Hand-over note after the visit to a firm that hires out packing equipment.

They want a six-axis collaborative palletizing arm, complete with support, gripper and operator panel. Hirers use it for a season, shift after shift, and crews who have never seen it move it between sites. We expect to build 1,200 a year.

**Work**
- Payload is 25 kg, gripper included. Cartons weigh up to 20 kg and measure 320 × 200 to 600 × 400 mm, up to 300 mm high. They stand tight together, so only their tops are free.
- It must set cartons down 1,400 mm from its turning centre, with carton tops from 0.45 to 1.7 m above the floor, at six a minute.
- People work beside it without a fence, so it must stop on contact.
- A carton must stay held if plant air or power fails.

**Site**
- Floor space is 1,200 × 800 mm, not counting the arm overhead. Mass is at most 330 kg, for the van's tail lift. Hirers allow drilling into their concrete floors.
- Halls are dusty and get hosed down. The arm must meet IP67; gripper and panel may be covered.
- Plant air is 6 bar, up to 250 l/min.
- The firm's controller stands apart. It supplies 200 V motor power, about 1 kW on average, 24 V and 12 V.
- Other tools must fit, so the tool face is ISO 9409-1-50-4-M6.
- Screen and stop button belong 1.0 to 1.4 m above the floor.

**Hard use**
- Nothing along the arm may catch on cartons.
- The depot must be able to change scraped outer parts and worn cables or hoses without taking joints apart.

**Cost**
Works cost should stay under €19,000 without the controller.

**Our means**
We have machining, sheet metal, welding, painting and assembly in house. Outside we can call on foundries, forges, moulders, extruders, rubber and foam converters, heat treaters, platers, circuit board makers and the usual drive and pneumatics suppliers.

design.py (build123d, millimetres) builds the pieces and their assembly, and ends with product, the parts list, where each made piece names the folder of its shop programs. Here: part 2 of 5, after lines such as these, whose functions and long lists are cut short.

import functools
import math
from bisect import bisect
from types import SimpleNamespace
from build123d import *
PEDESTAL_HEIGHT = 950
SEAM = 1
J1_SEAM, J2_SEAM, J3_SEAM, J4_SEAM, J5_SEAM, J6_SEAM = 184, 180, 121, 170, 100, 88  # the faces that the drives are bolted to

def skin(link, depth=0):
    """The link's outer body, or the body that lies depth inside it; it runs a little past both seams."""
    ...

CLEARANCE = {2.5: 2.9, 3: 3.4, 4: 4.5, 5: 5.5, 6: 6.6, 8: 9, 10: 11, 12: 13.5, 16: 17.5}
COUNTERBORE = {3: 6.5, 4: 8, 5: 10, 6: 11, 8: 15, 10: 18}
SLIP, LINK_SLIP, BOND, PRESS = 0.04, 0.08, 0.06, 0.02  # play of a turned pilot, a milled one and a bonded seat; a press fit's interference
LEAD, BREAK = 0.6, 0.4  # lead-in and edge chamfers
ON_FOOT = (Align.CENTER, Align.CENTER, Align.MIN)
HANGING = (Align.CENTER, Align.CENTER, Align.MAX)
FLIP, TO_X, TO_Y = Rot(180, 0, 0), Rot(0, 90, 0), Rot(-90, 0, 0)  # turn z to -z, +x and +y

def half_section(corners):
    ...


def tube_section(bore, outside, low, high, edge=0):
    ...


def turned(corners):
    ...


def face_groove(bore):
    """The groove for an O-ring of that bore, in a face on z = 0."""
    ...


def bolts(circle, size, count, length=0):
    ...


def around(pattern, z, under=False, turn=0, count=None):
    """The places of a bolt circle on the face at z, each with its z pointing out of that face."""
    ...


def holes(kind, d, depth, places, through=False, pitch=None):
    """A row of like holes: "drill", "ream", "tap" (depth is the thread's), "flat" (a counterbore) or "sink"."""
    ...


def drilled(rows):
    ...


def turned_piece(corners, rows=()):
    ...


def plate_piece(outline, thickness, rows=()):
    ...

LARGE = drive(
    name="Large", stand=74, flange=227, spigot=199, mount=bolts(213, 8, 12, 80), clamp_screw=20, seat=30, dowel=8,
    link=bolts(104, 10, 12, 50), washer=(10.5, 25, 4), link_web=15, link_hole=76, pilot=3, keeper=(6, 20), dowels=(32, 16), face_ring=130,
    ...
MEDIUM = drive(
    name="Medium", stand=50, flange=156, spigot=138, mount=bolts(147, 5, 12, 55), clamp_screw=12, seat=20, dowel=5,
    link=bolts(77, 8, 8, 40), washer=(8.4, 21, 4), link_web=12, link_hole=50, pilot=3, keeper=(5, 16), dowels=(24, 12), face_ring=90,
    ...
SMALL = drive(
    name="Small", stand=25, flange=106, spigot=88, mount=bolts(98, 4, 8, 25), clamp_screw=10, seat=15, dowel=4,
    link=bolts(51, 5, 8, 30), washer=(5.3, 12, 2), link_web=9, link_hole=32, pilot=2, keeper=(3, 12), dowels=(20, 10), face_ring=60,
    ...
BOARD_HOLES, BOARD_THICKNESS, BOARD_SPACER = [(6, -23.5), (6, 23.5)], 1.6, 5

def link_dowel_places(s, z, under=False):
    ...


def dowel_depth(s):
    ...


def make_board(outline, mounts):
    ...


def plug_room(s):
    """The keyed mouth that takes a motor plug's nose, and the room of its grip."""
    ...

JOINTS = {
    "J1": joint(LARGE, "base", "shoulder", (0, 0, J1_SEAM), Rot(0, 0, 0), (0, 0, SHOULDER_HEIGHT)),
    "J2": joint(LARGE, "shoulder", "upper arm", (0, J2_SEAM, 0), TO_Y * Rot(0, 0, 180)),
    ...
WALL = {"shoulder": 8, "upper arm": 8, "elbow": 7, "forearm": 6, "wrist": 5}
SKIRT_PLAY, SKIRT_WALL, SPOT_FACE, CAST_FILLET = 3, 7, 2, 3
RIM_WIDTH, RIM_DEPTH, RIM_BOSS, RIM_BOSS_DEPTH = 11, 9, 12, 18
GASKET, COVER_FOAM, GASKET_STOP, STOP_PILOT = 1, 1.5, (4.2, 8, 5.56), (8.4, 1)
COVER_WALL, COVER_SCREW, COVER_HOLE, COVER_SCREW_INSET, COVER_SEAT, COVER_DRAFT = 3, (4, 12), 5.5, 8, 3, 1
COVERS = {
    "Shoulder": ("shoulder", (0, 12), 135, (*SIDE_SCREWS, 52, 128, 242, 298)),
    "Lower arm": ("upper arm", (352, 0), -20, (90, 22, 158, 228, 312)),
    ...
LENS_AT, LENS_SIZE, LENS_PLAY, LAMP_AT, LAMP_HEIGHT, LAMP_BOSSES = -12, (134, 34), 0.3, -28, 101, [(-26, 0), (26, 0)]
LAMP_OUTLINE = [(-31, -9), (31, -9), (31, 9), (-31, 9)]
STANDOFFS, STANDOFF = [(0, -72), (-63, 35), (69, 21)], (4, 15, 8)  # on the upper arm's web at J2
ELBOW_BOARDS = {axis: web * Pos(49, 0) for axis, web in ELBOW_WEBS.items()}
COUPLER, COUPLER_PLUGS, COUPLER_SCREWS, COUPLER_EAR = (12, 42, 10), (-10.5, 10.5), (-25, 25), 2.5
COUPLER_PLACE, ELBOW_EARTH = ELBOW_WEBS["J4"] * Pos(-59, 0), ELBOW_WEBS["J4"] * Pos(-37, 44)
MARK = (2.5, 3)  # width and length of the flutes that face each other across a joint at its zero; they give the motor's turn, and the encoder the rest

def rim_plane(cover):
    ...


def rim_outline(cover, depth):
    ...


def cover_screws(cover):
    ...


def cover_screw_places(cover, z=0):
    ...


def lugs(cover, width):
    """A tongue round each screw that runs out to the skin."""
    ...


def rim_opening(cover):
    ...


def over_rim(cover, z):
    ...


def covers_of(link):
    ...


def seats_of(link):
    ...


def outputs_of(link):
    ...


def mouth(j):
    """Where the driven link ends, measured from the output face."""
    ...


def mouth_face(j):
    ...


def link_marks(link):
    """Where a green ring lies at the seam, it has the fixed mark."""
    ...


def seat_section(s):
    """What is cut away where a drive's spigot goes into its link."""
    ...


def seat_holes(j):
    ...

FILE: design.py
def output_section(j):
    """What is cut away where a link goes over a drive and onto its output."""
    s, skirt, pilot = j.size, j.size.flange + SKIRT_PLAY - (j.size is MEDIUM), j.size.seal[0] + LINK_SLIP
    room = [(skirt, mouth(j)), (skirt, -s.pilot)] * (mouth(j) < -s.pilot)
    return [(0, mouth(j)), *room, (pilot + 2 * LEAD, -s.pilot), (pilot, LEAD - s.pilot), (pilot, 0), (s.link_hole, 0), (s.link_hole, s.link_web + 0.5), (0, s.link_web + 0.5)]


def output_holes(j):
    s = j.size
    return [holes("drill", CLEARANCE[s.link.size], s.link_web, [j.output * p for p in around(s.link, 0, True)], True),
            holes("ream", s.dowel + 0.03, dowel_depth(s) + 0.5, [j.output * p for p in link_dowel_places(s, 0, True)]) if dowel_depth(s) + 5 < s.link_web
            else holes("ream", s.dowel + 0.03, s.link_web, [j.output * p for p in link_dowel_places(s, 0, True)], True),
            holes("flat", s.washer[1] + 1, SPOT_FACE, [j.output * p for p in around(s.link, s.link_web)])]


def rim_holes(cover):
    return [holes("tap", COVER_SCREW[0], COVER_SCREW[1] - COVER_SEAT - GASKET + 2, cover_screw_places(cover)), holes("flat", *STOP_PILOT, cover_screw_places(cover))]


def standoff_places(z):
    return [JOINTS["J2"].output * Pos(x, y, z) for x, y in STANDOFFS]


def link_holes(link):
    rows = [row for j in seats_of(link) for row in seat_holes(j)] + [row for j in outputs_of(link) for row in output_holes(j)]
    rows += [row for cover in covers_of(link) for row in rim_holes(cover)]
    if link == "upper arm":
        rows += [holes("flat", 10, SPOT_FACE, standoff_places(LARGE.link_web)), holes("tap", STANDOFF[0], STANDOFF[2] + 1, standoff_places(LARGE.link_web - SPOT_FACE))]
    return rows


def elbow_web_holes():
    places = [board * Pos(x, y) for board in ELBOW_BOARDS.values() for x, y in BOARD_HOLES] + [COUPLER_PLACE * Pos(0, y) for y in COUPLER_SCREWS]
    return [holes("tap", 3, 7, places), holes("tap", 4, 7, [ELBOW_EARTH])]


def coupler_plug_places():
    _, high, long, _ = MEDIUM.socket
    return [Pos(-high / 2, y, COUPLER[2] - long / 2) * FLIP for y in COUPLER_PLUGS]


def make_coupler():
    with BuildPart() as coupler:
        Box(*COUPLER, align=ON_FOOT)
        with BuildSketch():
            SlotCenterToCenter(2 * COUPLER_SCREWS[1], 7, rotation=90)
        extrude(amount=COUPLER_EAR)
        with Locations(*((0, y, 0) for y in COUPLER_SCREWS)):
            Hole(CLEARANCE[3] / 2)
        add([place * plug_room(MEDIUM) for place in coupler_plug_places()], mode=Mode.SUBTRACT)
    return coupler.part


def disc(frame, d, low, high):
    return frame * Solid.make_cylinder(d / 2, high - low, Plane.XY.offset(low))


@functools.cache
def link_room(link):
    """The hollow between a link's webs, seats and rims, with the rims' openings."""
    with BuildPart() as room:
        add(skin(link, WALL[link]))
        webs = [disc(j.output, j.size.flange + SKIRT_PLAY + 2 * SKIRT_WALL, -j.size.stand - 50, j.size.link_web) for j in outputs_of(link)]
        seats = [disc(j.seat, j.size.flange + 30, -j.size.stand - j.size.seat, -j.size.stand + 50) for j in seats_of(link)]
        add([*webs, *seats], mode=Mode.SUBTRACT)
        ends = [face for face in room.faces().filter_by(GeomType.PLANE) if len(face.edges()) == 2 or link in ("shoulder", "elbow")]
        fillet([edge for face in ends for edge in face.edges()], CAST_FILLET)
        add([over_rim(cover, -RIM_DEPTH) for cover in covers_of(link)], mode=Mode.SUBTRACT)
        for cover in covers_of(link):
            extrude(rim_plane(cover).offset(-RIM_DEPTH) * lugs(cover, RIM_BOSS), RIM_DEPTH - RIM_BOSS_DEPTH, mode=Mode.SUBTRACT)
            extrude(rim_plane(cover).offset(-RIM_DEPTH) * rim_opening(cover), RIM_DEPTH + 8, dir=rim_plane(cover).z_dir)
        if link == "wrist":  # the motor's flange and the motor plate need a bite out of the rim
            add(disc(JOINTS["J6"].seat, SMALL.spigot + 2.5, SMALL.plate_back - SMALL.case_flange - 8, -SMALL.stand - SMALL.seat))
    return room.part


def make_link(link):
    with BuildPart() as casting:
        add(skin(link))
        ends = [disc(j.output, j.size.flange + 40, mouth(j) - 60, mouth(j)) for j in outputs_of(link)]
        ends += [disc(j.seat, j.size.flange + 40, -j.size.stand, 60 - j.size.stand) for j in seats_of(link)]
        add([*ends, *(over_rim(cover, 0) for cover in covers_of(link))], mode=Mode.SUBTRACT)
        add(link_room(link), mode=Mode.SUBTRACT)
        add([j.seat * turned(seat_section(j.size)) for j in seats_of(link)] + [j.output * turned(output_section(j)) for j in outputs_of(link)], mode=Mode.SUBTRACT)
        add(drilled(link_holes(link) + link_marks(link) + elbow_web_holes() * (link == "elbow")), mode=Mode.SUBTRACT)
    return casting.part


def make_shoulder():
    return make_link("shoulder")


def make_upper_arm():
    return make_link("upper arm")


def make_elbow():
    return make_link("elbow")


def make_forearm():
    return make_link("forearm")


def make_wrist():
    return make_link("wrist")


# ---------------------------------------------------------------- covers, drawn with their rim on z = 0
def cover_place(cover):
    return rim_plane(cover).offset(GASKET).location


@functools.cache
def dome(cover, depth=0, low=0):
    """The skin, or what lies depth inside it, from low over the cover's rim upward."""
    body = skin(COVERS[cover][0], depth).transform_shape(Plane(cover_place(cover)).forward_transform)
    return body.intersect(Solid.make_box(400, 440, 200, Plane((-200, -220, low)))).solid()


def lens_window(play=0):
    with BuildPart(mode=Mode.PRIVATE) as window:
        with BuildSketch(Plane.XY.offset(70)), Locations((0, LENS_AT)):
            SlotOverall(LENS_SIZE[0] - play, LENS_SIZE[1] - play, rotation=90)
        extrude(amount=90, taper=COVER_DRAFT)
    return window.part


def cover_recesses(cover):
    """Screw recesses and holes, which open to the outside."""
    pin = turned([(0, 130), (12.5, 130), (8, COVER_SEAT), (COVER_HOLE, COVER_SEAT), (COVER_HOLE, 0), (0, 0)])
    return [Pos(x, y) * pin for x, y in cover_screws(cover)]


@functools.cache
def cover_room(cover):
    """The cover's hollow, less its bosses."""
    with BuildPart() as room:
        add(dome(cover, COVER_WALL, -1))
        extrude(Pos(0, 0, -2) * lugs(cover, 12.4), 110, taper=-COVER_DRAFT, mode=Mode.SUBTRACT)
        if cover == "Shoulder":
            boss = turned([(2.4, LAMP_HEIGHT), (5.6, LAMP_HEIGHT), (6.6, LAMP_HEIGHT + 40), (0, LAMP_HEIGHT + 40), (0, LAMP_HEIGHT + 13), (2.2, LAMP_HEIGHT + 13)])
            add([Pos(x, y + LAMP_AT) * boss for x, y in LAMP_BOSSES], mode=Mode.SUBTRACT)
    return room.part


def make_cover(cover):
    with BuildPart() as shell:
        add(dome(cover))
        add(cover_room(cover), mode=Mode.SUBTRACT)
        add(cover_recesses(cover) + [lens_window()] * (cover == "Shoulder"), mode=Mode.SUBTRACT)
    return shell.part


def make_lamp_lens():
    with BuildPart() as lens:
        add(lens_window(LENS_PLAY))
        add(dome("Shoulder"), mode=Mode.INTERSECT)
        add(dome("Shoulder", COVER_WALL, -1), mode=Mode.SUBTRACT)
    return lens.part


def make_lamp_board():
    return make_board(LAMP_OUTLINE, LAMP_BOSSES)


def make_tapping_screw():
    return turned_piece([(0, 2.4), (3.6, 2.4), (5.5, 1.4), (5.5, 0), (2.9, 0), (2.9, -7.2), (0.6, -9.5), (0, -9.5)])


def make_gasket_stop():
    bore, brim, shank = GASKET_STOP
    return turned_piece([(bore, GASKET + COVER_SEAT), (shank, GASKET + COVER_SEAT, 0.2), (shank, GASKET), (brim, GASKET), (brim, -STOP_PILOT[1]), (bore, -STOP_PILOT[1])])


def gasket_outline(cover):
    with BuildSketch(mode=Mode.PRIVATE) as outline:
        add(rim_outline(cover, 0.6))
        add(rim_opening(cover), mode=Mode.SUBTRACT)
        with Locations(*cover_screws(cover)):
            Circle(GASKET_STOP[1] / 2, mode=Mode.SUBTRACT)
    return outline.sketch


def make_gasket(cover):
    return plate_piece(gasket_outline(cover), COVER_FOAM)


# ---------------------------------------------------------------- rings
BASE_HEIGHT, BASE_SPIGOT, RING_PLAY, RING_SLIT = 131, 227, 0.3, 1
RING_SECTIONS = {  # the end away from the seam lies on z = 0
    "Base": [(BASE_SPIGOT + RING_PLAY, 0), (231, 0), (232, 20), (240, 45), (240.2, J1_SEAM - BASE_HEIGHT), (233, J1_SEAM - BASE_HEIGHT), (232, 45), (BASE_SPIGOT + 2 * RING_PLAY, 14)],
    "Forearm": [(MEDIUM.flange + RING_PLAY, 0), (162, 0), (166, MEDIUM.stand - MEDIUM.pilot - SEAM), (159, MEDIUM.stand - MEDIUM.pilot - SEAM), (MEDIUM.flange + 2 * RING_PLAY, 14)],
    "Wrist": [(SMALL.flange + RING_PLAY, 0), (112, 0), (111, SMALL.stand - SMALL.pilot - SEAM), (SMALL.flange + RING_PLAY + 0.4, SMALL.stand - SMALL.pilot - SEAM)],
}


def ring_mark(name):
    """The fixed zero mark; the ring is bonded with it facing its mate, while the joint is held at zero."""
    d, z = max(RING_SECTIONS[name], key=lambda corner: corner[::-1])
    return holes("flat", *MARK, [Pos(d / 2 + 0.4, 0, z)])


def make_ring(name):
    """Slit opposite its mark, so that a new one springs open sideways over a joint that is built."""
    with BuildPart() as ring:
        add(turned_piece(RING_SECTIONS[name], [ring_mark(name)]))
        Box(BASE_SPIGOT, RING_SLIT, 2 * J1_SEAM, align=(Align.MAX, Align.CENTER, Align.CENTER), mode=Mode.SUBTRACT)
    return ring.part


# ---------------------------------------------------------------- cells and shield at the upper arm's foot
BRACKET_SHEET, BRACKET_Z = 3, LARGE.link_web - SPOT_FACE + STANDOFF[1]
CLAMP_AT, CLAMP_SHEET, CLAMP_WIDTH, CLAMP_SPAN, CLAMP_SCREWS, CLAMP_EDGE = (38, 86), 1, 24, 38, (-28, 28), 5
CELL, CRADLE, CELLS_AT = (17, 50), (8, 50.6), [(CLAMP_AT[0] + x, CLAMP_AT[1]) for x in (-9, 9)]
CELL_RISE = math.sqrt(CELL[0] ** 2 - CRADLE[0] ** 2) / 2  # each cell lies in a window of the bracket
CELL_PAD = (30, 20, 3)
CLAMP_HEIGHT = CELL_RISE + CELL[0] / 2 + CELL_PAD[2] - 1  # squeezes the pad by 1
SHIELD, SHIELD_WALL, SHIELD_EDGE, SHIELD_NOTCH, SHIELD_EARS = (116, 74), 2.5, 26, (44, 60), [(-67, 0), (67, 0)]
BRACKET_BORE, BRACKET_SLOT = 84, 32  # the slot runs up the arm beside the cells, so that the bracket goes on and off over the threaded harness
CELL_SOCKET_AT, CELL_SOCKET = (64, 46), (12, 16, 8)
BRACKET_BOARD = Rot(0, 0, -45) * Pos(SHIELD[0] / 2, 0, BRACKET_SHEET)  # its leads come out under the bracket, between two screw heads


def cell_bracket_outline():
    with BuildSketch(mode=Mode.PRIVATE) as outline:
        Circle(80)
        with Locations((CLAMP_AT[0], CLAMP_AT[1] - 16)):
            RectangleRounded(70, 92, 14)
        Circle(BRACKET_BORE / 2, mode=Mode.SUBTRACT)
        with Locations((CLAMP_AT[0] + CLAMP_SCREWS[0] - CLAMP_EDGE - 1, 0)):
            Rectangle(BRACKET_SLOT, 2 * CLAMP_AT[1], align=(Align.MAX, Align.MIN), mode=Mode.SUBTRACT)
        fillet([corner for corner in outline.vertices() if -BRACKET_SLOT < corner.X < CLAMP_AT[0] / 2 and 0 < corner.Y < CLAMP_AT[1]], 4)
        with Locations(*CELLS_AT):
            Rectangle(*CRADLE, mode=Mode.SUBTRACT)
        with Locations(*STANDOFFS):
            Circle(CLEARANCE[STANDOFF[0]] / 2, mode=Mode.SUBTRACT)
    return outline.sketch


def cell_bracket_screws():
    return [(CLAMP_AT[0] + x, CLAMP_AT[1]) for x in CLAMP_SCREWS] + SHIELD_EARS


def cell_bracket_holes():
    places = [Pos(x, y, BRACKET_SHEET) for x, y in cell_bracket_screws()] + [BRACKET_BOARD * Pos(x, y) for x, y in BOARD_HOLES]
    return [holes("tap", 3, BRACKET_SHEET, places, True)]


def make_cell_bracket():
    return plate_piece(cell_bracket_outline(), BRACKET_SHEET, cell_bracket_holes())


def make_cell_clamp():
    half, foot, t = CLAMP_SPAN / 2, CLAMP_SCREWS[1] + CLAMP_EDGE, CLAMP_SHEET
    top = CLAMP_HEIGHT + t / 2
    with BuildPart() as clamp:
        with BuildSketch(Plane.XZ):
            with BuildLine():
                FilletPolyline((-foot, t / 2), (-half, t / 2), (-half, top), (half, top), (half, t / 2), (foot, t / 2), radius=1.5 * t)
            trace(line_width=t)
        extrude(amount=CLAMP_WIDTH / 2, both=True)
        with Locations(*((x, 0, 0) for x in CLAMP_SCREWS)):
            Hole(CLEARANCE[3] / 2)
    return clamp.part


def shield_body(inset):
    with BuildPart(mode=Mode.PRIVATE) as body:
        Cone(SHIELD[0] / 2 - inset, SHIELD[0] / 2 - 4 - inset, SHIELD[1] - inset, align=ON_FOOT)
        fillet(body.edges().sort_by(Axis.Z)[-1], SHIELD_EDGE - inset)
    return body.part


def shield_notch():
    with BuildPart(mode=Mode.PRIVATE) as notch:
        with BuildSketch(Plane.XZ):
            Trapezoid(SHIELD_NOTCH[0], SHIELD_NOTCH[1], 85, align=(Align.CENTER, Align.MIN))
        extrude(amount=-SHIELD[0] / 2 - 5)
    return notch.part


def make_cable_shield():
    with BuildPart() as shield:
        add(shield_body(0))
        with BuildSketch():
            SlotCenterToCenter(2 * SHIELD_EARS[1][0], 14)
        extrude(amount=SHIELD_WALL, taper=2)
        add([shield_body(SHIELD_WALL), shield_notch()], mode=Mode.SUBTRACT)
        with Locations(*SHIELD_EARS):
            Hole(CLEARANCE[3] / 2)
    return shield.part


def make_cell():
    return turned_piece(tube_section(0, CELL[0], -CELL[1] / 2, CELL[1] / 2, LEAD))


def make_block(size):
    with BuildPart() as block:
        Box(*size, align=ON_FOOT)
        chamfer(block.edges().group_by(Axis.Z)[-1], LEAD)
    return block.part


def make_standoff():
    with BuildPart() as post:
        with BuildSketch():
            RegularPolygon(3.5, 6, major_radius=False)
        extrude(amount=STANDOFF[1])
        Cylinder(STANDOFF[0] / 2, STANDOFF[2], align=HANGING)
        with Locations((0, 0, STANDOFF[1])):
            Hole(STANDOFF[0] / 2, 9)
    return post.part


# ---------------------------------------------------------------- base and connector box
FOOT, FOOT_HEIGHT, NECK, FLARE_TOP = 290, 28, 229, 90
FOOT_BOLTS, FOOT_POCKET, FOOT_SEAT, FOOT_WASHER = bolts(260, 16, 4, 50), 30, 27.5, (17, 28, 2.5)  # the washer is ISO 7092
DATUM_DEPTH, DATUM_FOOT, DATUM_HEIGHT = 3, 12, 20  # the flat on the foot's rim, by which the robot is set square
BASE_FLOOR, BASE_BORE = 17, 208
HATCH, HATCH_OPENING, HATCH_RING, HATCH_SCREWS = (206, 3), 170, 175, bolts(192, 4, 6, 10)  # under the J1 drive's board and plug
HATCH_SEAT, HATCH_SINK = Pos(0, 0, HATCH[1] + 0.5) * FLIP, 9.4
BOX_RUBBER, BOX_STOP = 1.2, (5.3, 10)  # a washer round each screw stops the box when its gasket is squeezed to GASKET
BOX_FACE, BOX_DEPTH, BOX_WIDTH, BOX_HEIGHT, BOX_Z, BOX_WALL = 122, 25, 130, 120, 64, 6
BOX_WINDOW, BOX_SCREWS, BOX_SCREW = (96, 92), [(x, y) for x in (-57, 57) for y in (-52, 52)], (5, 35)
PAD_PLACE = Pos(BOX_FACE, 0, BOX_Z) * Plane.YZ.location
BOX_PLACE = PAD_PLACE * Pos(0, 0, GASKET)
DATUM_PLACE = Pos(0, FOOT / 2 - DATUM_DEPTH, DATUM_FOOT + DATUM_HEIGHT / 2) * TO_Y
SIDE_SCREW, SIDE_SCREW_PLACE, SIDE_WASHER = (6, 10), Pos(110, BOX_WIDTH / 2, 103) * TO_Y, (6.4, 12, 1.6)  # a fixing point in the pad's side; its hole is blind
SOCKET_AT, SOCKET_CUTOUT, SOCKET_SCREWS = (0, -17), (82, 35), [(x, y) for x in (-51.5, 51.5) for y in (-16, 16)]  # a bulkhead housing of size 16B, DIN EN 175301-801
SOCKET_FLANGE, HOOD, SOCKET_BACK = (113, 43), (93, 43), 8
BOX_HOLLOW = ((0, 6), 94, 88)  # it leaves the box solid behind the earth screw, whose hole is blind
GRIP_FRAME, GRIP_STRIP, GRIP_CLAMP = (76, 20), (12, 2), (31, 10)  # span and depth, the strip's section, and outside and length of the lined clamp that holds the harness behind the contacts
HOOD_END, GLAND_LENGTH = 72, 24
AIR_IN_AT, SPARE_PORTS, EARTH_AT = (32, 26), [(-30, 38), (0, 38)], (-42, -46)
G_EIGHTH, G_PITCH = 9.73, 0.907  # G1/8, ISO 228
INLET_THREAD, OUTLET_LENGTH, INLET_LENGTH = (14, 1), 12, 14


def base_outline():
    with BuildSketch(Plane.XZ, mode=Mode.PRIVATE) as outline:
        with BuildLine():
            neck = [(BASE_SPIGOT / 2, J1_SEAM), (BASE_SPIGOT / 2, BASE_HEIGHT), (NECK / 2, BASE_HEIGHT), (NECK / 2, FLARE_TOP)]
            Polyline((FOOT / 2, FOOT_HEIGHT), (FOOT / 2, 0), (0, 0), (0, J1_SEAM), *neck)
            TangentArc(neck[-1], (FOOT / 2, FOOT_HEIGHT), tangent=(0, -1))
        make_face()
    return outline.sketch


def box_boss(length=BOX_FACE):
    """The pad for the connector box; its top falls to both sides for draft."""
    half, top = BOX_WIDTH / 2, BOX_Z + BOX_HEIGHT / 2
    with BuildPart(mode=Mode.PRIVATE) as boss:
        with BuildSketch(Plane.YZ):
            Polygon((-half, 0), (half, 0), (half, top), (0, top + 2), (-half, top), align=None)
        extrude(amount=length)
    return boss.part


def base_room():
    with BuildPart(mode=Mode.PRIVATE) as room:
        revolve(half_section([(0, J1_SEAM - LARGE.seat), (BASE_BORE, J1_SEAM - LARGE.seat, 3), (BASE_BORE, FLARE_TOP - 20), (BASE_BORE + 16, FOOT_HEIGHT + 8), (BASE_BORE + 16, BASE_FLOOR, 4), (0, BASE_FLOOR)]), Axis.Z)
        with BuildSketch(Plane(PAD_PLACE).offset(10)):
            RectangleRounded(*BOX_WINDOW, 10)
        extrude(amount=-60)
    return room.part


def base_holes():
    return [*seat_holes(JOINTS["J1"]), holes("drill", CLEARANCE[16], FOOT_SEAT, around(FOOT_BOLTS, 0, True, 45), True),
            holes("flat", FOOT_POCKET, FLARE_TOP - FOOT_SEAT, around(FOOT_BOLTS, FLARE_TOP, turn=45)),
            holes("tap", HATCH_SCREWS.size, HATCH_SCREWS.length - HATCH[1] + 1.6, [HATCH_SEAT * place for place in around(HATCH_SCREWS, 0)]),
            holes("tap", BOX_SCREW[0], BOX_SCREW[1] - BOX_DEPTH + 1, [PAD_PLACE * Pos(x, y) for x, y in BOX_SCREWS]),
            holes("tap", *SIDE_SCREW, [SIDE_SCREW_PLACE])]


def make_base():
    with BuildPart() as base:
        revolve(base_outline(), Axis.Z)
        add(box_boss())
        with Locations(PAD_PLACE):
            Box(2 * BOX_WIDTH, 2 * BOX_HEIGHT, 40, align=ON_FOOT, mode=Mode.SUBTRACT)
        with Locations(DATUM_PLACE):
            Box(FOOT, DATUM_HEIGHT, 2 * DATUM_DEPTH, align=ON_FOOT, mode=Mode.SUBTRACT)
        add([base_room(), JOINTS["J1"].seat * turned(seat_section(LARGE))], mode=Mode.SUBTRACT)
        add([disc(HATCH_SEAT, HATCH[0] + 1, 0, 10), disc(HATCH_SEAT, HATCH_OPENING, -BASE_FLOOR, 0), HATCH_SEAT * turned(face_groove(HATCH_RING))], mode=Mode.SUBTRACT)
        add(drilled(base_holes()), mode=Mode.SUBTRACT)
    return base.part


def hatch_outline():
    with BuildSketch(mode=Mode.PRIVATE) as outline:
        Circle(HATCH[0] / 2)
    return outline.sketch


def hatch_holes():
    places = around(HATCH_SCREWS, HATCH[1])
    return [holes("drill", CLEARANCE[HATCH_SCREWS.size], HATCH[1], places, True), holes("sink", HATCH_SINK, 0, places)]


def make_hatch():
    return plate_piece(hatch_outline(), HATCH[1], hatch_holes())


def on_box(spots, z=BOX_DEPTH):
    return [Pos(x, y, z) for x, y in spots]


def socket_screw_spots():
    return [(SOCKET_AT[0] + x, SOCKET_AT[1] + y) for x, y in SOCKET_SCREWS]


def connector_box_holes():
    return [holes("drill", CLEARANCE[BOX_SCREW[0]], BOX_DEPTH, on_box(BOX_SCREWS), True), holes("tap", 4, 7.5, on_box([*socket_screw_spots(), EARTH_AT])),
            holes("tap", G_EIGHTH, BOX_WALL, on_box(SPARE_PORTS), True, G_PITCH), holes("tap", INLET_THREAD[0], BOX_WALL, on_box([AIR_IN_AT]), True, INLET_THREAD[1])]


def box_outlines():
    """Outside, hollow and the socket's cut-out, each as (centre, width, height, corner radius)."""
    return ((0, 0), BOX_WIDTH, BOX_HEIGHT, 8), (*BOX_HOLLOW, 8), (SOCKET_AT, *SOCKET_CUTOUT, 6)


def rounded_rectangle(centre, width, height, radius):
    with BuildSketch(mode=Mode.PRIVATE) as sketch, Locations(centre):
        RectangleRounded(width, height, radius)
    return sketch.sketch


def make_connector_box():
    outside, hollow, cutout = (rounded_rectangle(*o) for o in box_outlines())
    with BuildPart() as box:
        extrude(outside, BOX_DEPTH)
        extrude(hollow, BOX_DEPTH - BOX_WALL, mode=Mode.SUBTRACT)
        extrude(cutout, BOX_DEPTH, mode=Mode.SUBTRACT)
        add(drilled(connector_box_holes()), mode=Mode.SUBTRACT)
    return box.part


def box_gasket_outline():
    with BuildSketch(mode=Mode.PRIVATE) as outline:
        add(rounded_rectangle(*box_outlines()[0]))
        RectangleRounded(BOX_WINDOW[0] + 6, BOX_WINDOW[1] + 8, 8, mode=Mode.SUBTRACT)
        with Locations(*BOX_SCREWS):
            Circle(BOX_STOP[1] / 2, mode=Mode.SUBTRACT)
    return outline.sketch


def make_box_gasket():
    return plate_piece(box_gasket_outline(), BOX_RUBBER)


def make_robot_cable_socket():
    with BuildPart() as socket:
        extrude(rounded_rectangle((0, 0), *SOCKET_FLANGE, 4), 4)
        extrude(rounded_rectangle((0, 0), *HOOD, 4), 26)
        extrude(rounded_rectangle((0, 0), SOCKET_CUTOUT[0] - 1, SOCKET_CUTOUT[1] - 1, 6), -SOCKET_BACK)
        with Locations(*SOCKET_SCREWS):
            Hole(CLEARANCE[4] / 2)
    return socket.part


def make_grip_frame():
    """Hangs from the socket's back at z = 0. Its clamp is drawn shut, without its screws"""
    (span, depth), (width, thick), (outside, length) = GRIP_FRAME, GRIP_STRIP, GRIP_CLAMP
    with BuildPart() as frame:
        Box(span, width, depth, align=HANGING)
        Box(span - 2 * thick, width, depth - thick, align=HANGING, mode=Mode.SUBTRACT)
        with BuildSketch(Plane.XY.offset(thick - depth)):
            Circle(outside / 2)
        extrude(amount=-length)
        Hole(LARGE.bundle / 2)
    return frame.part


def make_robot_cable_hood():
    with BuildPart() as hood:
        extrude(Pos(0, 0, 26) * rounded_rectangle((0, 0), *HOOD, 5), HOOD_END - 26)
    return hood.part


def make_robot_cable_latch():
    with BuildPart() as latch:
        extrude(Pos(0, 0, 28) * rounded_rectangle((0, 0), HOOD[0] + 6, HOOD[1] + 10, 6), 18)
        extrude(Pos(0, 0, 28) * rounded_rectangle((0, 0), *HOOD, 5), 18, mode=Mode.SUBTRACT)
    return latch.part


def make_fitting(flats, corners, hexagon):
    """A turned fitting with a hexagon from z = 0 up; corners is its half section."""
    with BuildPart() as fitting:
        revolve(half_section(corners), Axis.Z)
        with BuildSketch():
            RegularPolygon(flats / 2, 6, major_radius=False)
            Circle(flats / 2 - 1, mode=Mode.SUBTRACT)
        extrude(amount=hexagon)
    return fitting.part


def make_cable_gland():
    return make_fitting(27, [(18, 0), (27, 0), (27, GLAND_LENGTH, 3), (18, GLAND_LENGTH)], 16)


def make_bulkhead_union(tube, thread, flats, length):
    """Takes that tube from outside, and a 6 mm tube in its threaded end."""
    body = flats - 1
    return make_fitting(flats, [(4.5, 0), (6, 0), (6, -length), (thread, -length, BREAK), (thread, 0), (body, 0), (body, 16.5), (tube + 3, 16.5), (tube + 3, 19), (tube, 19), (tube, 2), (4.5, 2)], 5)


def make_port_plug():
    return make_fitting(14, [(0, -6), (G_EIGHTH, -6, BREAK), (G_EIGHTH, 0), (13, 0), (13, 12, 1), (0, 12)], 5)


def make_ring_terminal():
    with BuildPart() as terminal:
        with BuildSketch():
            SlotCenterPoint((0, -2), (0, 0), 8)
            Circle(2.15, mode=Mode.SUBTRACT)
        extrude(amount=1)
        with Locations((0, -6.5, 0)):
            Cylinder(2.2, 14, align=ON_FOOT)
    return terminal.part


# ---------------------------------------------------------------- flange unit; the tool face is z = 0 and the arm lies toward -z
BODY_D, BODY_BORE, BODY_END, PORT_Z, PORT_FLAT = 107, 66, -10, -44, 52
TOOL_FLANGE_D, TOOL_SCREWS = 88, bolts(77, 4, 6, 12)
TOOL_SPIGOT, TOOL_RING, TOOL_DOWEL = 6, (63, 2), (4, 8)
TOOL_STEP = (63, 6)  # diameter and height of the step for tools that centre on the outside
TOOL_BOLTS, TOOL_BORE, TOOL_PIN = bolts(50, 6, 4, 70), (31.5, 6), 6  # ISO 9409-1-50-4-M6
AUX_PORTS, AIR_PORT, TOOL_PORT, BLANK_PORT = (222, 270), 176, 128, 90
PORT_PAD, TOOL_THREAD = 28, (12, 1)
FLANGE_BOARD = Pos(-BOARD_HOLES[0][0], 0, BODY_END - TOOL_SPIGOT) * FLIP  # on the back of the tool flange

def flange_body_section():
    s, top = SMALL, JOINTS["J6"].output.position.Z
    return [(s.link_hole, top, BREAK), (s.seal[0] + SLIP, top), (s.seal[0] + SLIP, top - s.pilot, LEAD), (BODY_D, top - s.pilot, BREAK), (BODY_D, BODY_END, 4),
            (BODY_BORE, BODY_END, LEAD), (BODY_BORE, top + s.link_web - SPOT_FACE), (s.link_hole, top + s.link_web - SPOT_FACE, BREAK)][::-1]


def port_place(turn, out=0):
    return Rot(0, 0, turn) * Pos(PORT_FLAT + out, 0, PORT_Z) * TO_X


def port_holes(turn):
    wall = PORT_FLAT - BODY_BORE / 2 + 1
    d, pitch = (G_EIGHTH, G_PITCH) if turn == BLANK_PORT else TOOL_THREAD
    return [holes("flat", 40 if turn in AUX_PORTS else 18, 2, [port_place(turn, 2)]), holes("tap", d, wall, [port_place(turn)], True, pitch)]


def tool_dowel_places(z, under=False):
    return around(TOOL_SCREWS, z, under, 90, 1)


def flange_body_holes():
    s, face = SMALL, JOINTS["J6"].output
    return [holes("drill", CLEARANCE[s.link.size], s.link_web - SPOT_FACE, [face * p for p in around(s.link, 0, True)], True),
            holes("ream", s.dowel + 0.03, s.link_web - SPOT_FACE, [face * p for p in link_dowel_places(s, 0, True)], True),
            holes("tap", TOOL_SCREWS.size, 10, around(TOOL_SCREWS, BODY_END)), holes("ream", TOOL_DOWEL[0], TOOL_DOWEL[1] / 2, tool_dowel_places(BODY_END))]


def flange_mark():
    return holes("flat", *MARK, [Pos(BODY_D / 2, 0, 0) * mouth_face(JOINTS["J6"])])


def make_flange_body():
    return turned_piece(flange_body_section(), flange_body_holes() + [flange_mark()] + [row for turn in (*AUX_PORTS, AIR_PORT, TOOL_PORT, BLANK_PORT) for row in port_holes(turn)])


def tool_groove():
    return BODY_END - 2, BODY_END - 2 - 1.35 * TOOL_RING[1]


def tool_flange_section():
    spigot, (upper, lower), end = BODY_BORE - SLIP, tool_groove(), BODY_END - TOOL_SPIGOT
    return [(0, -TOOL_BORE[1]), (TOOL_BORE[0], -TOOL_BORE[1]), (TOOL_BORE[0], 0, LEAD), (TOOL_STEP[0], 0, LEAD), (TOOL_STEP[0], -TOOL_STEP[1]), (TOOL_FLANGE_D, -TOOL_STEP[1], BREAK), (TOOL_FLANGE_D, BODY_END, BREAK), (spigot, BODY_END),
            (spigot, upper), (TOOL_RING[0], upper), (TOOL_RING[0], lower), (spigot, lower), (spigot, end, LEAD), (0, end)]


def tool_flange_holes():
    return [holes("tap", TOOL_BOLTS.size, 10, around(TOOL_BOLTS, 0, turn=45)), holes("ream", TOOL_PIN, 6, around(TOOL_BOLTS, 0, count=1)),
            holes("ream", TOOL_DOWEL[0] + 0.03, -BODY_END - TOOL_STEP[1], tool_dowel_places(BODY_END, True), True), holes("tap", 3, 6.5, [FLANGE_BOARD * Pos(x, y) for x, y in BOARD_HOLES]),
            holes("drill", CLEARANCE[4], -BODY_END - TOOL_STEP[1], around(TOOL_SCREWS, -TOOL_STEP[1]), True), holes("sink", HATCH_SINK, 0, around(TOOL_SCREWS, -TOOL_STEP[1]))]


def make_tool_flange():
    return turned_piece(tool_flange_section(), tool_flange_holes())


def make_port_socket(pad):
    """A sealed socket that screws into the flange body, with a square flange if pad is its side."""
    with BuildPart() as socket:
        revolve(half_section([(0, -10), (TOOL_THREAD[0], -10, BREAK), (TOOL_THREAD[0], 0), (15, 0), (15, 3), (12, 3), (12, 8), (0, 8)]), Axis.Z)
        if pad:
            extrude(rounded_rectangle((0, 0), pad, pad, 2), 3)
    return socket.part


def make_socket_cap():
    return turned_piece([(12, 3), (16, 3), (16, 15, 1.5), (0, 15), (0, 8), (12, 8)])


def make_tool_plug():
    return turned_piece([(12, 3), (15, 3), (15, 12, 1), (11, 12), (7, 26), (0, 26), (0, 8), (12, 8)])


# ---------------------------------------------------------------- vacuum gripper, in the flange's frame
ADAPTER_D, ADAPTER_HEIGHT = 72, 16
EJECTOR_WIDTH, EJECTOR_HEIGHT, EJECTOR_ENDS, SUPPLY_BLOCK, SILENCER, BLOCK_EDGE = 92, 40, (-40, 68), 32, 62, 4
GRIP_PLATE, GRIP_CHAMBER, GRIP_SHEET, FOAM = (130, 280, 20), (106, 256, 12), (118, 268, 3), (124, 274, 20)
GRIP_Z = ADAPTER_HEIGHT + EJECTOR_HEIGHT
CARTRIDGES, CARTRIDGE, CARTRIDGE_Z = (-30, 0, 30), (12, 72), 42
BLOCK_SCREWS, BLOCK_SCREW_Z, EXHAUSTS = (-12.5, 12.5), 25, (-25, 0, 25)
SUCTION_PORTS, FEED, VALVE, VALVE_AT, VALVE_PORTS = [(x, 34) for x in CARTRIDGES], -15, (44, 16, 13), (-15, 47), 3.5
FEED_AT, BLOW_AT, SWITCH_AT = (FEED, VALVE_AT[1] + VALVE_PORTS), (FEED, VALVE_AT[1] - VALVE_PORTS), (16, 45)  # blow-off and vacuum switch open straight into the chamber
SWITCH, SWITCH_THREAD, CHECK_VALVE, CHECK_RIM = (12, 14), (5, 0.8, 4), (8, 6), (9.2, 1.1)
VALVE_SCREWS, PORT_RING, SUPPLY_RING, AIR_WAY, BOLT_SEAL = (-14, 14), (10, 1.5), (5, 1.5), 4, (6.7, 11, 1)
GALLERY, GALLERY_PLUG = Pos(EJECTOR_WIDTH / 2, EJECTOR_ENDS[1] + 10, CARTRIDGE_Z) * TO_X, (8, 1, 8)
SILENCER_POCKET, SILENCER_DEPTH = ((0, CARTRIDGE_Z), 78, 18, 6), 36
# Each cell draws through a ball valve, which the flow shuts if no carton covers it; four holes in the middle cells let the gripper's bolts through and are plugged
FOAM_CELL, FOAM_WALL, FOAM_CELLS = (24, 28, 3), 5, (4, 8)
CELL_VALVE, CELL_VALVE_RIM, CELL_VALVE_SHIFT, BOLT_HOLE, HOLE_PLUG = (6, 8), (8, 1), (7, 9), 11, (13.5, 1.5, 11.6)
FOAM_GRID = [tuple(place.position)[:2] for place in GridLocations(FOAM_CELL[0] + FOAM_WALL, FOAM_CELL[1] + FOAM_WALL, *FOAM_CELLS)]
VALVE_GRID = [[v - math.copysign(shift, v) for v, shift in zip(cell, CELL_VALVE_SHIFT)] for cell in FOAM_GRID]
BOLT_WAYS = [tuple(place.position)[:2] for place in around(TOOL_BOLTS, 0, turn=45)]


def adapter_section():
    return [(0, ADAPTER_HEIGHT + 3), (TOOL_BORE[0] - SLIP, ADAPTER_HEIGHT + 3, LEAD), (TOOL_BORE[0] - SLIP, ADAPTER_HEIGHT), (ADAPTER_D, ADAPTER_HEIGHT, BREAK), (ADAPTER_D, 0, BREAK),
            (TOOL_BORE[0] - SLIP, 0), (TOOL_BORE[0] - SLIP, -4, LEAD), (0, -4)]


def adapter_holes():
    return [holes("drill", CLEARANCE[6], ADAPTER_HEIGHT, around(TOOL_BOLTS, 0, True, 45), True), holes("ream", TOOL_PIN + 0.03, 6.5, around(TOOL_BOLTS, 0, True, count=1))]


def make_gripper_adapter():
    return turned_piece(adapter_section(), adapter_holes())


def end_places(y, way, xs, z):
    return [Pos(x, y, z) * Rot(-90 * way, 0, 0) for x in xs]


def ejector_body_holes():
    (front, back), top = EJECTOR_ENDS, lambda *spots: [Pos(x, y, ADAPTER_HEIGHT) * FLIP for x, y in spots]
    return [holes("drill", CLEARANCE[6], EJECTOR_HEIGHT, around(TOOL_BOLTS, GRIP_Z, turn=45), True), holes("flat", TOOL_BORE[0] + 0.5, 3.5, [Pos(0, 0, ADAPTER_HEIGHT) * FLIP]),
            holes("drill", 8, GRIP_Z - CARTRIDGE_Z, [Pos(x, y, GRIP_Z) for x, y in SUCTION_PORTS], True),
            holes("flat", PORT_RING[0] + 2 * PORT_RING[1], 0.8 * PORT_RING[1], [Pos(x, y, GRIP_Z) for x, y in SUCTION_PORTS]),
            holes("drill", 10, back - front, end_places(back, 1, CARTRIDGES, CARTRIDGE_Z), True), holes("flat", CARTRIDGE[0], CARTRIDGE[1], end_places(back, 1, CARTRIDGES, CARTRIDGE_Z)),
            holes("tap", 5, 10, end_places(back, 1, BLOCK_SCREWS, BLOCK_SCREW_Z) + end_places(front, -1, BLOCK_SCREWS, BLOCK_SCREW_Z)),
            holes("drill", AIR_WAY, back - FEED_AT[1] + 2, end_places(back, 1, [FEED], CARTRIDGE_Z)), holes("drill", AIR_WAY, CARTRIDGE_Z - ADAPTER_HEIGHT, top(FEED_AT), True),
            holes("tap", 3, 6, top(*((VALVE_AT[0] + x, VALVE_AT[1]) for x in VALVE_SCREWS))),
            holes("drill", AIR_WAY, EJECTOR_HEIGHT, top(BLOW_AT, SWITCH_AT), True), holes("tap", SWITCH_THREAD[0], SWITCH_THREAD[2] + 2, top(SWITCH_AT)),
            holes("flat", SUPPLY_RING[0] + 2 * SUPPLY_RING[1], 0.8 * SUPPLY_RING[1], [Pos(x, y, GRIP_Z) for x, y in (BLOW_AT, SWITCH_AT)])]


def block_outline():
    """The section of the ejector body and its end blocks, seen along y."""
    with BuildSketch(Plane.XZ, mode=Mode.PRIVATE) as outline:
        with Locations((0, ADAPTER_HEIGHT + EJECTOR_HEIGHT / 2)):
            Rectangle(EJECTOR_WIDTH, EJECTOR_HEIGHT)
        fillet(outline.vertices().group_by(Axis.Y)[0], BLOCK_EDGE)
    return outline.sketch


def block_piece(y0, y1, rows, pocket=0):
    with BuildPart() as block:
        extrude(Pos(0, y0, 0) * block_outline(), y1 - y0, dir=(0, 1, 0))
        if pocket:
            extrude(Pos(0, y1, 0) * (Plane.XZ * rounded_rectangle(*SILENCER_POCKET)), pocket, dir=(0, -1, 0), mode=Mode.SUBTRACT)
        add(drilled(rows), mode=Mode.SUBTRACT)
    return block.part


def make_ejector_body():
    return block_piece(*EJECTOR_ENDS, ejector_body_holes())


def end_block_holes(y, way, length):
    places = end_places(y, way, BLOCK_SCREWS, BLOCK_SCREW_Z)
    return [holes("drill", CLEARANCE[5], length, places, True), holes("flat", COUNTERBORE[5], 10, places)]


def supply_ports():
    return end_places(EJECTOR_ENDS[1], -1, (*CARTRIDGES, FEED), CARTRIDGE_Z)


def supply_block_holes():
    """A plugged cross hole takes the air from the valve's feed to the three nozzles; each port has its O-ring."""
    d, pitch, length = GALLERY_PLUG
    return [*end_block_holes(EJECTOR_ENDS[1] + SUPPLY_BLOCK, 1, SUPPLY_BLOCK), holes("drill", AIR_WAY, GALLERY.position.Y - EJECTOR_ENDS[1], supply_ports(), True),
            holes("flat", SUPPLY_RING[0] + 2 * SUPPLY_RING[1], 0.8 * SUPPLY_RING[1], supply_ports()),
            holes("drill", d - pitch, EJECTOR_WIDTH / 2 - CARTRIDGES[0] + AIR_WAY, [GALLERY]), holes("tap", d, length + 3, [GALLERY], pitch=pitch)]


def make_supply_block():
    return block_piece(EJECTOR_ENDS[1], EJECTOR_ENDS[1] + SUPPLY_BLOCK, supply_block_holes())


def make_gallery_plug():
    d, _, length = GALLERY_PLUG
    with BuildPart() as plug:
        revolve(half_section(tube_section(0, d, -length, 0, BREAK)), Axis.Z)
        with BuildSketch():
            RegularPolygon(d / 4, 6, major_radius=False)
        extrude(amount=-length / 2, mode=Mode.SUBTRACT)
    return plug.part


def silencer_block_holes():
    end = EJECTOR_ENDS[0] - SILENCER
    return [*end_block_holes(end, -1, SILENCER), holes("drill", 11, SILENCER - SILENCER_DEPTH, end_places(end, -1, EXHAUSTS, CARTRIDGE_Z - 2), True)]


def make_silencer_block():
    return block_piece(EJECTOR_ENDS[0] - SILENCER, EJECTOR_ENDS[0], silencer_block_holes(), SILENCER_DEPTH)


def make_ejector_cartridge():
    """Nozzle at z = 0, diffuser toward -z, suction windows between."""
    d, length = CARTRIDGE[0] + 3 * PRESS, CARTRIDGE[1]
    with BuildPart() as cartridge:
        revolve(half_section([(1.2, 0), (d, 0, BREAK), (d, -length, LEAD), (8, -length), (4, -40), (8, -39), (8, -29), (1.2, -28)]), Axis.Z)
        with Locations(Pos(0, 0, SUCTION_PORTS[0][1] - EJECTOR_ENDS[1]) * TO_Y):
            Cylinder(3, d + 1, mode=Mode.SUBTRACT)
    return cartridge.part


def make_check_valve():
    """Its rim lies on z = 0, inside the port's O-ring and under the gripper plate. Its flap opens toward the ejector, and isn't drawn, nor is its mesh"""
    d, length, (rim, thick) = CHECK_VALVE[0] + 3 * PRESS, CHECK_VALVE[1], CHECK_RIM
    return turned_piece([(6, thick), (rim, thick), (rim, 0), (d, 0), (d, -length, BREAK), (6, -length)])


def make_vacuum_switch():
    (flats, high), (d, _, length) = SWITCH, SWITCH_THREAD
    return make_fitting(flats, [(2, 0), (2, -length), (d, -length, BREAK), (d, 0), (flats - 1, 0), (flats - 1, high, 1), (0, high), (0, 0)], 4)


def make_silencer_felt():
    return plate_piece(rounded_rectangle((0, 0), *SILENCER_POCKET[1:]), SILENCER_DEPTH)


def make_hole_plug():
    """Its head lies on z = 0, where the vacuum draws it tight."""
    head, thick, barb = HOLE_PLUG
    sheet = -GRIP_SHEET[2]
    return turned_piece([(0, thick), (head, thick, BREAK), (head, 0), (BOLT_HOLE, 0), (BOLT_HOLE, sheet), (barb, sheet), (BOLT_HOLE - 1, sheet - 1.5), (BOLT_HOLE - 3, sheet - 1.5), (BOLT_HOLE - 3, 0), (0, 0)])


def make_valve():
    """Stands on z = 0 over its two outlets; the hose goes in at -x and the cable at -y."""
    with BuildPart() as valve:
        extrude(rounded_rectangle((0, 0), *VALVE[:2], 2), VALVE[2] - 5)
        Box(20, VALVE[1], VALVE[2], align=ON_FOOT)
        with Locations(Pos(-VALVE[0] / 2 + 2, 0, 6) * Rot(0, -90, 0)):
            Cylinder(5.5, 16, align=ON_FOOT)
        with Locations(Pos(0, -VALVE[1] / 2, 7) * TO_Y):
            Cylinder(4.5, 22, align=HANGING)
        with Locations(*((x, 0, 0) for x in VALVE_SCREWS)):
            Hole(CLEARANCE[3] / 2)
    return valve.part


def gripper_plate_outlines():
    """Outside, the seat of the suction sheet and the vacuum chamber."""
    return ((0, 0), *GRIP_PLATE[:2], 3), ((0, 0), GRIP_SHEET[0] + 0.6, GRIP_SHEET[1] + 0.6, 8), ((0, 0), *GRIP_CHAMBER[:2], 8)


def gripper_plate_holes():
    floor = GRIP_PLATE[2] - GRIP_SHEET[2] - GRIP_CHAMBER[2]
    return [holes("drill", CLEARANCE[6], floor, around(TOOL_BOLTS, floor, turn=45), True), holes("drill", 8, floor, [Pos(x, y, floor) for x, y in SUCTION_PORTS], True),
            holes("drill", AIR_WAY, floor, [Pos(x, y, floor) for x, y in (BLOW_AT, SWITCH_AT)], True)]


def make_gripper_plate():
    outside, seat, chamber = (rounded_rectangle(*o) for o in gripper_plate_outlines())
    with BuildPart() as plate:
        extrude(outside, GRIP_PLATE[2])
        extrude(Pos(0, 0, GRIP_PLATE[2]) * seat, -GRIP_SHEET[2], mode=Mode.SUBTRACT)
        extrude(Pos(0, 0, GRIP_PLATE[2]) * chamber, -GRIP_SHEET[2] - GRIP_CHAMBER[2], mode=Mode.SUBTRACT)
        add(drilled(gripper_plate_holes()), mode=Mode.SUBTRACT)
    return plate.part


def suction_sheet_outline():
    with BuildSketch(mode=Mode.PRIVATE) as outline:
        RectangleRounded(*GRIP_SHEET[:2], 8)
        with Locations(*BOLT_WAYS):
            Circle(BOLT_HOLE / 2, mode=Mode.SUBTRACT)
    return outline.sketch


def suction_sheet_holes():
    return [holes("flat", CELL_VALVE[0], GRIP_SHEET[2] + 0.5, [Pos(x, y, GRIP_SHEET[2]) for x, y in VALVE_GRID])]


def foam_outline():
    with BuildSketch(mode=Mode.PRIVATE) as outline:
        RectangleRounded(*FOAM[:2], 3)
        with Locations(*FOAM_GRID):
            RectangleRounded(*FOAM_CELL, mode=Mode.SUBTRACT)
    return outline.sketch


def make_cell_valve():
    """Its rim lies on z = 0, where the vacuum draws it tight. Its ball and seat aren't drawn"""
    d, length, (rim, thick) = CELL_VALVE[0] + 3 * PRESS, CELL_VALVE[1], CELL_VALVE_RIM
    return turned_piece([(2, thick), (rim, thick), (rim, 0), (d, 0), (d, -length, LEAD), (2, -length)])


def make_suction_sheet():
    return plate_piece(suction_sheet_outline(), GRIP_SHEET[2], suction_sheet_holes())


def make_foam_pad():
    return plate_piece(foam_outline(), FOAM[2])


# ---------------------------------------------------------------- pedestal
PEDESTAL, POST, RAIL_HEIGHT, PROFILE_WALL, TOP_PLATE, CAP = 360, 75, 112, 5, (340, 20), 2
FLOOR_PLATE, FLOOR_CENTRE = (1000, 640, 15), (220, -20)
RAIL_Z = PEDESTAL_HEIGHT - TOP_PLATE[1] - RAIL_HEIGHT
POST_AT, POST_LENGTH, CORNER_PORT = (PEDESTAL - POST) / 2, RAIL_Z - FLOOR_PLATE[2], 16
GUSSET, GUSSET_LEG, POST_SCREWS, RAIL_SCREWS, RAIL_SCREW_Z, INFILL_SCREW = 12, 90, (-49, -73), (41, 64), 46, (76, -30)
TONGUE, SLOT_PLAY, INFILL, INFILL_GAP = 11, 0.6, 3, 5
GUSSET_FIELD, GUSSET_RIMS, FIELD_CORNER = 3, (13, 7), 10.5  # the field's depth, and the rims that it leaves along post and rail
GUSSET_RECESS, RECESS_END, RECESS_FLARE = 6, 11, 16
GUSSET_TIP, GUSSET_STEP, CORNER_NOTCH = 3, 4, 6
TAB_HEIGHT, TAB_GAPS = 4, [(-25, -45), (-61, -94)]  # the rim stands on the post with two tabs, above these gaps
# A plate on each side ties two posts to each other and to the floor plate; all its screws are driven from outside
SKIRT, SKIRT_SHEET, SKIRT_SCREWS, SKIRT_FLOOR_SCREWS = (200, 60), 5, [(x, z) for x in (-13, 13) for z in (45, 175)], [(x, 40) for x in (-140, 0, 140)]
SKIRT_WIDTH, NUT_BAR, NUT_BAR_AT = PEDESTAL - 2, (53, SKIRT[0], 8), (PROFILE_WALL - CORNER_PORT) / 2
NUT_BAR_SCREWS, NUT_BAR_SCREW, NUT_BAR_SINK = (20, 110), (4, 10), 9.4  # two sunk screws hold each bar to its post's wall, flush under the skirt plate
# The air comes through a receiver that stands in the pedestal, behind a non-return valve
RECEIVER, RECEIVER_AT, RECEIVER_WALL, RECEIVER_END = (180, 480), Pos(-10, 0, FLOOR_PLATE[2]), 2, 50
RECEIVER_FOOT, RECEIVER_BOLTS, RECEIVER_BOSS, RECEIVER_PORTS = (30, 4), bolts(216, 8, 4, 16), (76, 14), bolts(46, 13.16, 3, 10)  # the ports are G1/4, ISO 228
PORT_PITCH, PORT_FITTING = 1.337, 26
INFILL_FOOT, INFILL_FOOT_SCREWS, INFILL_NUT = 30, [(-80, 19), (80, 19)], (5, 8, 4.7)
TOP_SCREWS, RAIL_TOP, SINK = (-60, 60), 10, 18.4
SHORT_RAIL, LONG_RAIL = PEDESTAL - 2 * POST, PEDESTAL - 2 * CAP
# A sheet hood on a long rail covers the base's plugs and cables. Its outline and its room are (x, z) in the base's frame; its screws are (y, z) from the rail's underside
BASE_HOOD = [(180, -211), (328, -45), (328, 130), (128, 130), (128, 2), (180, 2)]
HOOD_ROOM = [(170, -219), (326, -44), (326, 128), (118, 128), (118, -8), (170, -8)]
HOOD_WIDTH, HOOD_SHEET, HOOD_EAR, HOOD_SCREWS = 154, 2, (24, 80), [(y, z) for y in (-88, 88) for z in (25, 75)]
PANEL_POST, PANEL_POST_WALL, PANEL_POST_AT, PANEL_POST_TOP = (56, 90), 6, (606, -200), 1178
TIE, TIE_HEAD, TIE_EYE = (3.6, 1.2), (6.4, 8.8, 4.6), (4.4, 1.8)
POST_TIES, POST_BUNDLE = (1148, 772, 400, 60), 9
PANEL_POST_LENGTH = PANEL_POST_TOP - CAP - FLOOR_PLATE[2]


def post_section(size=(POST, POST), wall=PROFILE_WALL):
    """Outline and hollow of a profile with two solid corners for its end screws."""
    (a, b), (c, d), (e, f) = ([side / 2 - inset for side in size] for inset in (0, wall, CORNER_PORT))
    outline = [p for x, y, turn in ((1, 1, 1), (-1, 1, -1), (-1, -1, 1), (1, -1, -1)) for p in [(x * a, y * (b - 1)), (x * (a - 1), y * b)][::turn]]
    return outline, [(c, f), (e, f), (e, d), (-c, d), (-c, -f), (-e, -f), (-e, -d), (c, -d)]


def port_spots(size=(POST, POST)):
    return [[k * (side - CORNER_PORT) / 2 for side in size] for k in (-1, 1)]


def profile_bar(section, length, plane=Plane.XY):
    with BuildPart(mode=Mode.PRIVATE) as bar:
        with BuildSketch(plane):
            Polygon(*section[0], align=None)
            Polygon(*section[1], align=None, mode=Mode.SUBTRACT)
        extrude(amount=length)
    return bar.part


def gusset_slot(span):
    """Length and width of the slot for a tongue that carries screws span apart."""
    return span + 2 * TONGUE + GUSSET + 2 * SLOT_PLAY, GUSSET + SLOT_PLAY


def post_slots():
    """In the two inner walls; each place has z out of the wall and x along the slot."""
    z, across = POST_LENGTH + sum(POST_SCREWS) / 2, POST / 2 - PROFILE_WALL - (GUSSET + SLOT_PLAY) / 2
    return [Pos(-POST / 2, across, z) * Rot(0, -90, 0), Pos(across, -POST / 2, z) * Rot(90, 0, 90)]


def on_outer_walls(spots):
    return [place for x, z in spots for place in (Pos(x, POST / 2, z) * TO_Y, Pos(POST / 2, x, z) * TO_X)]


def post_holes():
    outer = on_outer_walls([(0, POST_LENGTH + z) for z in POST_SCREWS] + [(NUT_BAR_AT + x, z) for x, z in SKIRT_SCREWS])
    sunk = on_outer_walls([(NUT_BAR_AT, z) for z in NUT_BAR_SCREWS])
    return [holes("drill", CLEARANCE[8], PROFILE_WALL, outer, True), holes("tap", 8, 18, [Pos(x, y) * FLIP for x, y in port_spots()]),
            holes("drill", CLEARANCE[NUT_BAR_SCREW[0]], PROFILE_WALL, sunk, True), holes("sink", NUT_BAR_SINK, 0, sunk)]


def slotted(bar, places, span, rows):
    with BuildPart() as piece:
        add(bar)
        with BuildSketch(*places):
            SlotOverall(*gusset_slot(span))
        extrude(amount=-PROFILE_WALL, mode=Mode.SUBTRACT)
        add(drilled(rows), mode=Mode.SUBTRACT)
    return piece.part


def make_post():
    return slotted(profile_bar(post_section(), POST_LENGTH), post_slots(), POST_SCREWS[0] - POST_SCREWS[1], post_holes())


def rail_section():
    """As (y, z); the outer wall lies at +y and has a groove under its upper edge."""
    half, inner, top = POST / 2, POST / 2 - PROFILE_WALL, RAIL_HEIGHT
    outline = [(-half, 0), (half, 0), (half, top - 20), (half - 2, top - 19), (half - 2, top - 9), (half, top - 8), (half, top), (-half, top)]
    return outline, [(-inner, PROFILE_WALL), (inner, PROFILE_WALL), (inner, top - RAIL_TOP), (-inner, top - RAIL_TOP)]


def rail_slots():
    return [Pos(k * sum(RAIL_SCREWS) / 2, POST / 2 - PROFILE_WALL - (GUSSET + SLOT_PLAY) / 2, 0) * FLIP for k in (-1, 1)]


def rail_holes(length):
    return [holes("drill", CLEARANCE[8], PROFILE_WALL, [Pos(k * x, POST / 2, RAIL_SCREW_Z) * TO_Y for k in (-1, 1) for x in RAIL_SCREWS], True),
            holes("tap", 8, RAIL_TOP, [Pos(x, 0, RAIL_HEIGHT) for x in TOP_SCREWS], True),
            *[holes("tap", 6, PROFILE_WALL, [Pos(y, POST / 2, z) * TO_Y for y, z in HOOD_SCREWS], True)] * (length == LONG_RAIL)]  # both long rails are alike


def make_rail(length):
    return slotted(profile_bar(rail_section(), length, Plane.YZ.offset(-length / 2)), rail_slots(), RAIL_SCREWS[1] - RAIL_SCREWS[0], rail_holes(length))


def base_hood_places():
    return [Pos(PEDESTAL / 2 + HOOD_SHEET, y, RAIL_Z - PEDESTAL_HEIGHT + z) * TO_X for y, z in HOOD_SCREWS]


def make_base_hood():
    """Folded and welded, with an open back and an ear on each side that lies on the rail."""
    with BuildPart() as hood:
        for corners, width, mode in ((BASE_HOOD, HOOD_WIDTH, Mode.ADD), (HOOD_ROOM, HOOD_WIDTH - 2 * HOOD_SHEET, Mode.SUBTRACT)):
            with BuildSketch(Plane.XZ):
                Polygon(*corners, align=None)
            extrude(amount=width / 2, both=True, mode=mode)
        with Locations(*((PEDESTAL / 2, y, RAIL_Z - PEDESTAL_HEIGHT + 50) for y in (-88, 88))):
            Box(HOOD_SHEET, *HOOD_EAR, align=(Align.MIN, Align.CENTER, Align.CENTER))
        add(drilled([holes("drill", CLEARANCE[6], HOOD_SHEET, base_hood_places(), True)]), mode=Mode.SUBTRACT)
    return hood.part


def rail_cap_outline():
    return rounded_rectangle((0, RAIL_HEIGHT / 2), POST, RAIL_HEIGHT, 1)


def make_rail_cap():
    return plate_piece(rail_cap_outline(), CAP)


def gusset_screws():
    return [(x, RAIL_SCREW_Z) for x in RAIL_SCREWS] + [(POST_AT, z) for z in POST_SCREWS]


def handed(sketch, hand):
    """A gusset is drawn for the right corner (hand 1), with its face up; the left corner's is its mirror image."""
    return sketch if hand > 0 else sketch.mirror(Plane.YZ)


def gusset_outline(hand):
    """x counts from the pedestal's middle and y from the rails' underside."""
    side, (low, high), (near, far) = SHORT_RAIL / 2, (POST_SCREWS[1] - TONGUE, POST_SCREWS[0] + TONGUE), (RAIL_SCREWS[0] - TONGUE, RAIL_SCREWS[1] + TONGUE)
    tip = side - GUSSET_LEG + GUSSET_STEP
    with BuildSketch(mode=Mode.PRIVATE) as outline:
        Polygon((tip, -GUSSET_STEP), (tip, -GUSSET_STEP - GUSSET_TIP), (side - GUSSET_TIP, -GUSSET_LEG), (side, -GUSSET_LEG), (side, low), (POST_AT + TONGUE, low), (POST_AT + TONGUE, high),
                (side, high), (side, 0), (far, 0), (far, RAIL_SCREW_Z + TONGUE), (near, RAIL_SCREW_Z + TONGUE), (near, -GUSSET_STEP), align=None)
        with Locations((side, 0)):
            Rectangle(2 * CORNER_NOTCH, 2 * CORNER_NOTCH, mode=Mode.SUBTRACT)
    return handed(outline.sketch, hand)


def gusset_field(hand):
    """Sunk between the rims, and open toward the long side."""
    with BuildSketch(mode=Mode.PRIVATE) as field, Locations((SHORT_RAIL / 2 - GUSSET_RIMS[0], -GUSSET_RIMS[1])):
        RectangleRounded(GUSSET_LEG + FIELD_CORNER, GUSSET_LEG + FIELD_CORNER, FIELD_CORNER, align=(Align.MAX, Align.MAX))
    return handed(field.sketch, hand)


def gusset_recess(hand):
    """Round the infill's screw, and opening toward the long side."""
    flare, length = math.radians(RECESS_FLARE), GUSSET_LEG / 2
    near = (-RECESS_END * math.sin(flare), RECESS_END * math.cos(flare))
    far = (length, near[1] + (length - near[0]) * math.tan(flare))
    with BuildSketch(mode=Mode.PRIVATE) as recess:
        with BuildLine():
            Polyline(near, far, (far[0], -far[1]), (near[0], -near[1]))
            ThreePointArc((near[0], -near[1]), (-RECESS_END, 0), near)
        make_face()
    return handed(Pos(*INFILL_SCREW) * Rot(0, 0, 225) * recess.sketch, hand)


def tab_gaps(hand):
    """Centre, width, length and corner radius of each; half its width lies inside the post's wall."""
    return [((hand * SHORT_RAIL / 2, (top + foot) / 2), 2 * TAB_HEIGHT, top - foot, TAB_HEIGHT - 0.5) for top, foot in TAB_GAPS]


def gusset_holes(hand):
    return [holes("tap", 8, GUSSET, [Pos(hand * x, y, GUSSET) for x, y in gusset_screws()], True),
            holes("drill", CLEARANCE[5], GUSSET - GUSSET_RECESS, [Pos(hand * INFILL_SCREW[0], INFILL_SCREW[1], GUSSET - GUSSET_RECESS)], True)]


def make_gusset(hand):
    face, down = Pos(0, 0, GUSSET), (0, 0, -1)
    with BuildPart() as gusset:
        extrude(face * gusset_outline(hand), GUSSET, dir=down)
        extrude(face * gusset_field(hand), GUSSET_FIELD, dir=down, mode=Mode.SUBTRACT)
        for hollow in (gusset_recess(hand), *(rounded_rectangle(*gap) for gap in tab_gaps(hand))):
            extrude(face * hollow, GUSSET_RECESS, dir=down, mode=Mode.SUBTRACT)
        add(drilled(gusset_holes(hand)), mode=Mode.SUBTRACT)
    return gusset.part


def skirt_screws():
    return [(k * (POST_AT + NUT_BAR_AT + x), z) for k in (-1, 1) for x, z in SKIRT_SCREWS]


def skirt_floor_places(height):
    return [Pos(x, height, -out) * TO_Y for x, out in SKIRT_FLOOR_SCREWS]


def skirt_holes():
    t = SKIRT_SHEET
    return [holes("drill", CLEARANCE[8], t, [Pos(x, y, t) for x, y in skirt_screws()], True),
            holes("drill", CLEARANCE[10], t, [Rot(0, 180, 0) * place for place in skirt_floor_places(t)], True)]


def make_skirt_plate():
    """A length of unequal angle. It lies on two posts at z = 0, with y counted up from the floor plate and its foot toward +z."""
    with BuildPart() as skirt:
        with BuildSketch(Plane.YZ):
            Rectangle(SKIRT[0], SKIRT_SHEET, align=Align.MIN)
            Rectangle(SKIRT_SHEET, SKIRT[1], align=Align.MIN)
        extrude(amount=SKIRT_WIDTH / 2, both=True)
        add(drilled(skirt_holes()), mode=Mode.SUBTRACT)
    return skirt.part


def nut_bar_outline():
    return rounded_rectangle((0, NUT_BAR[1] / 2), *NUT_BAR[:2], 2)
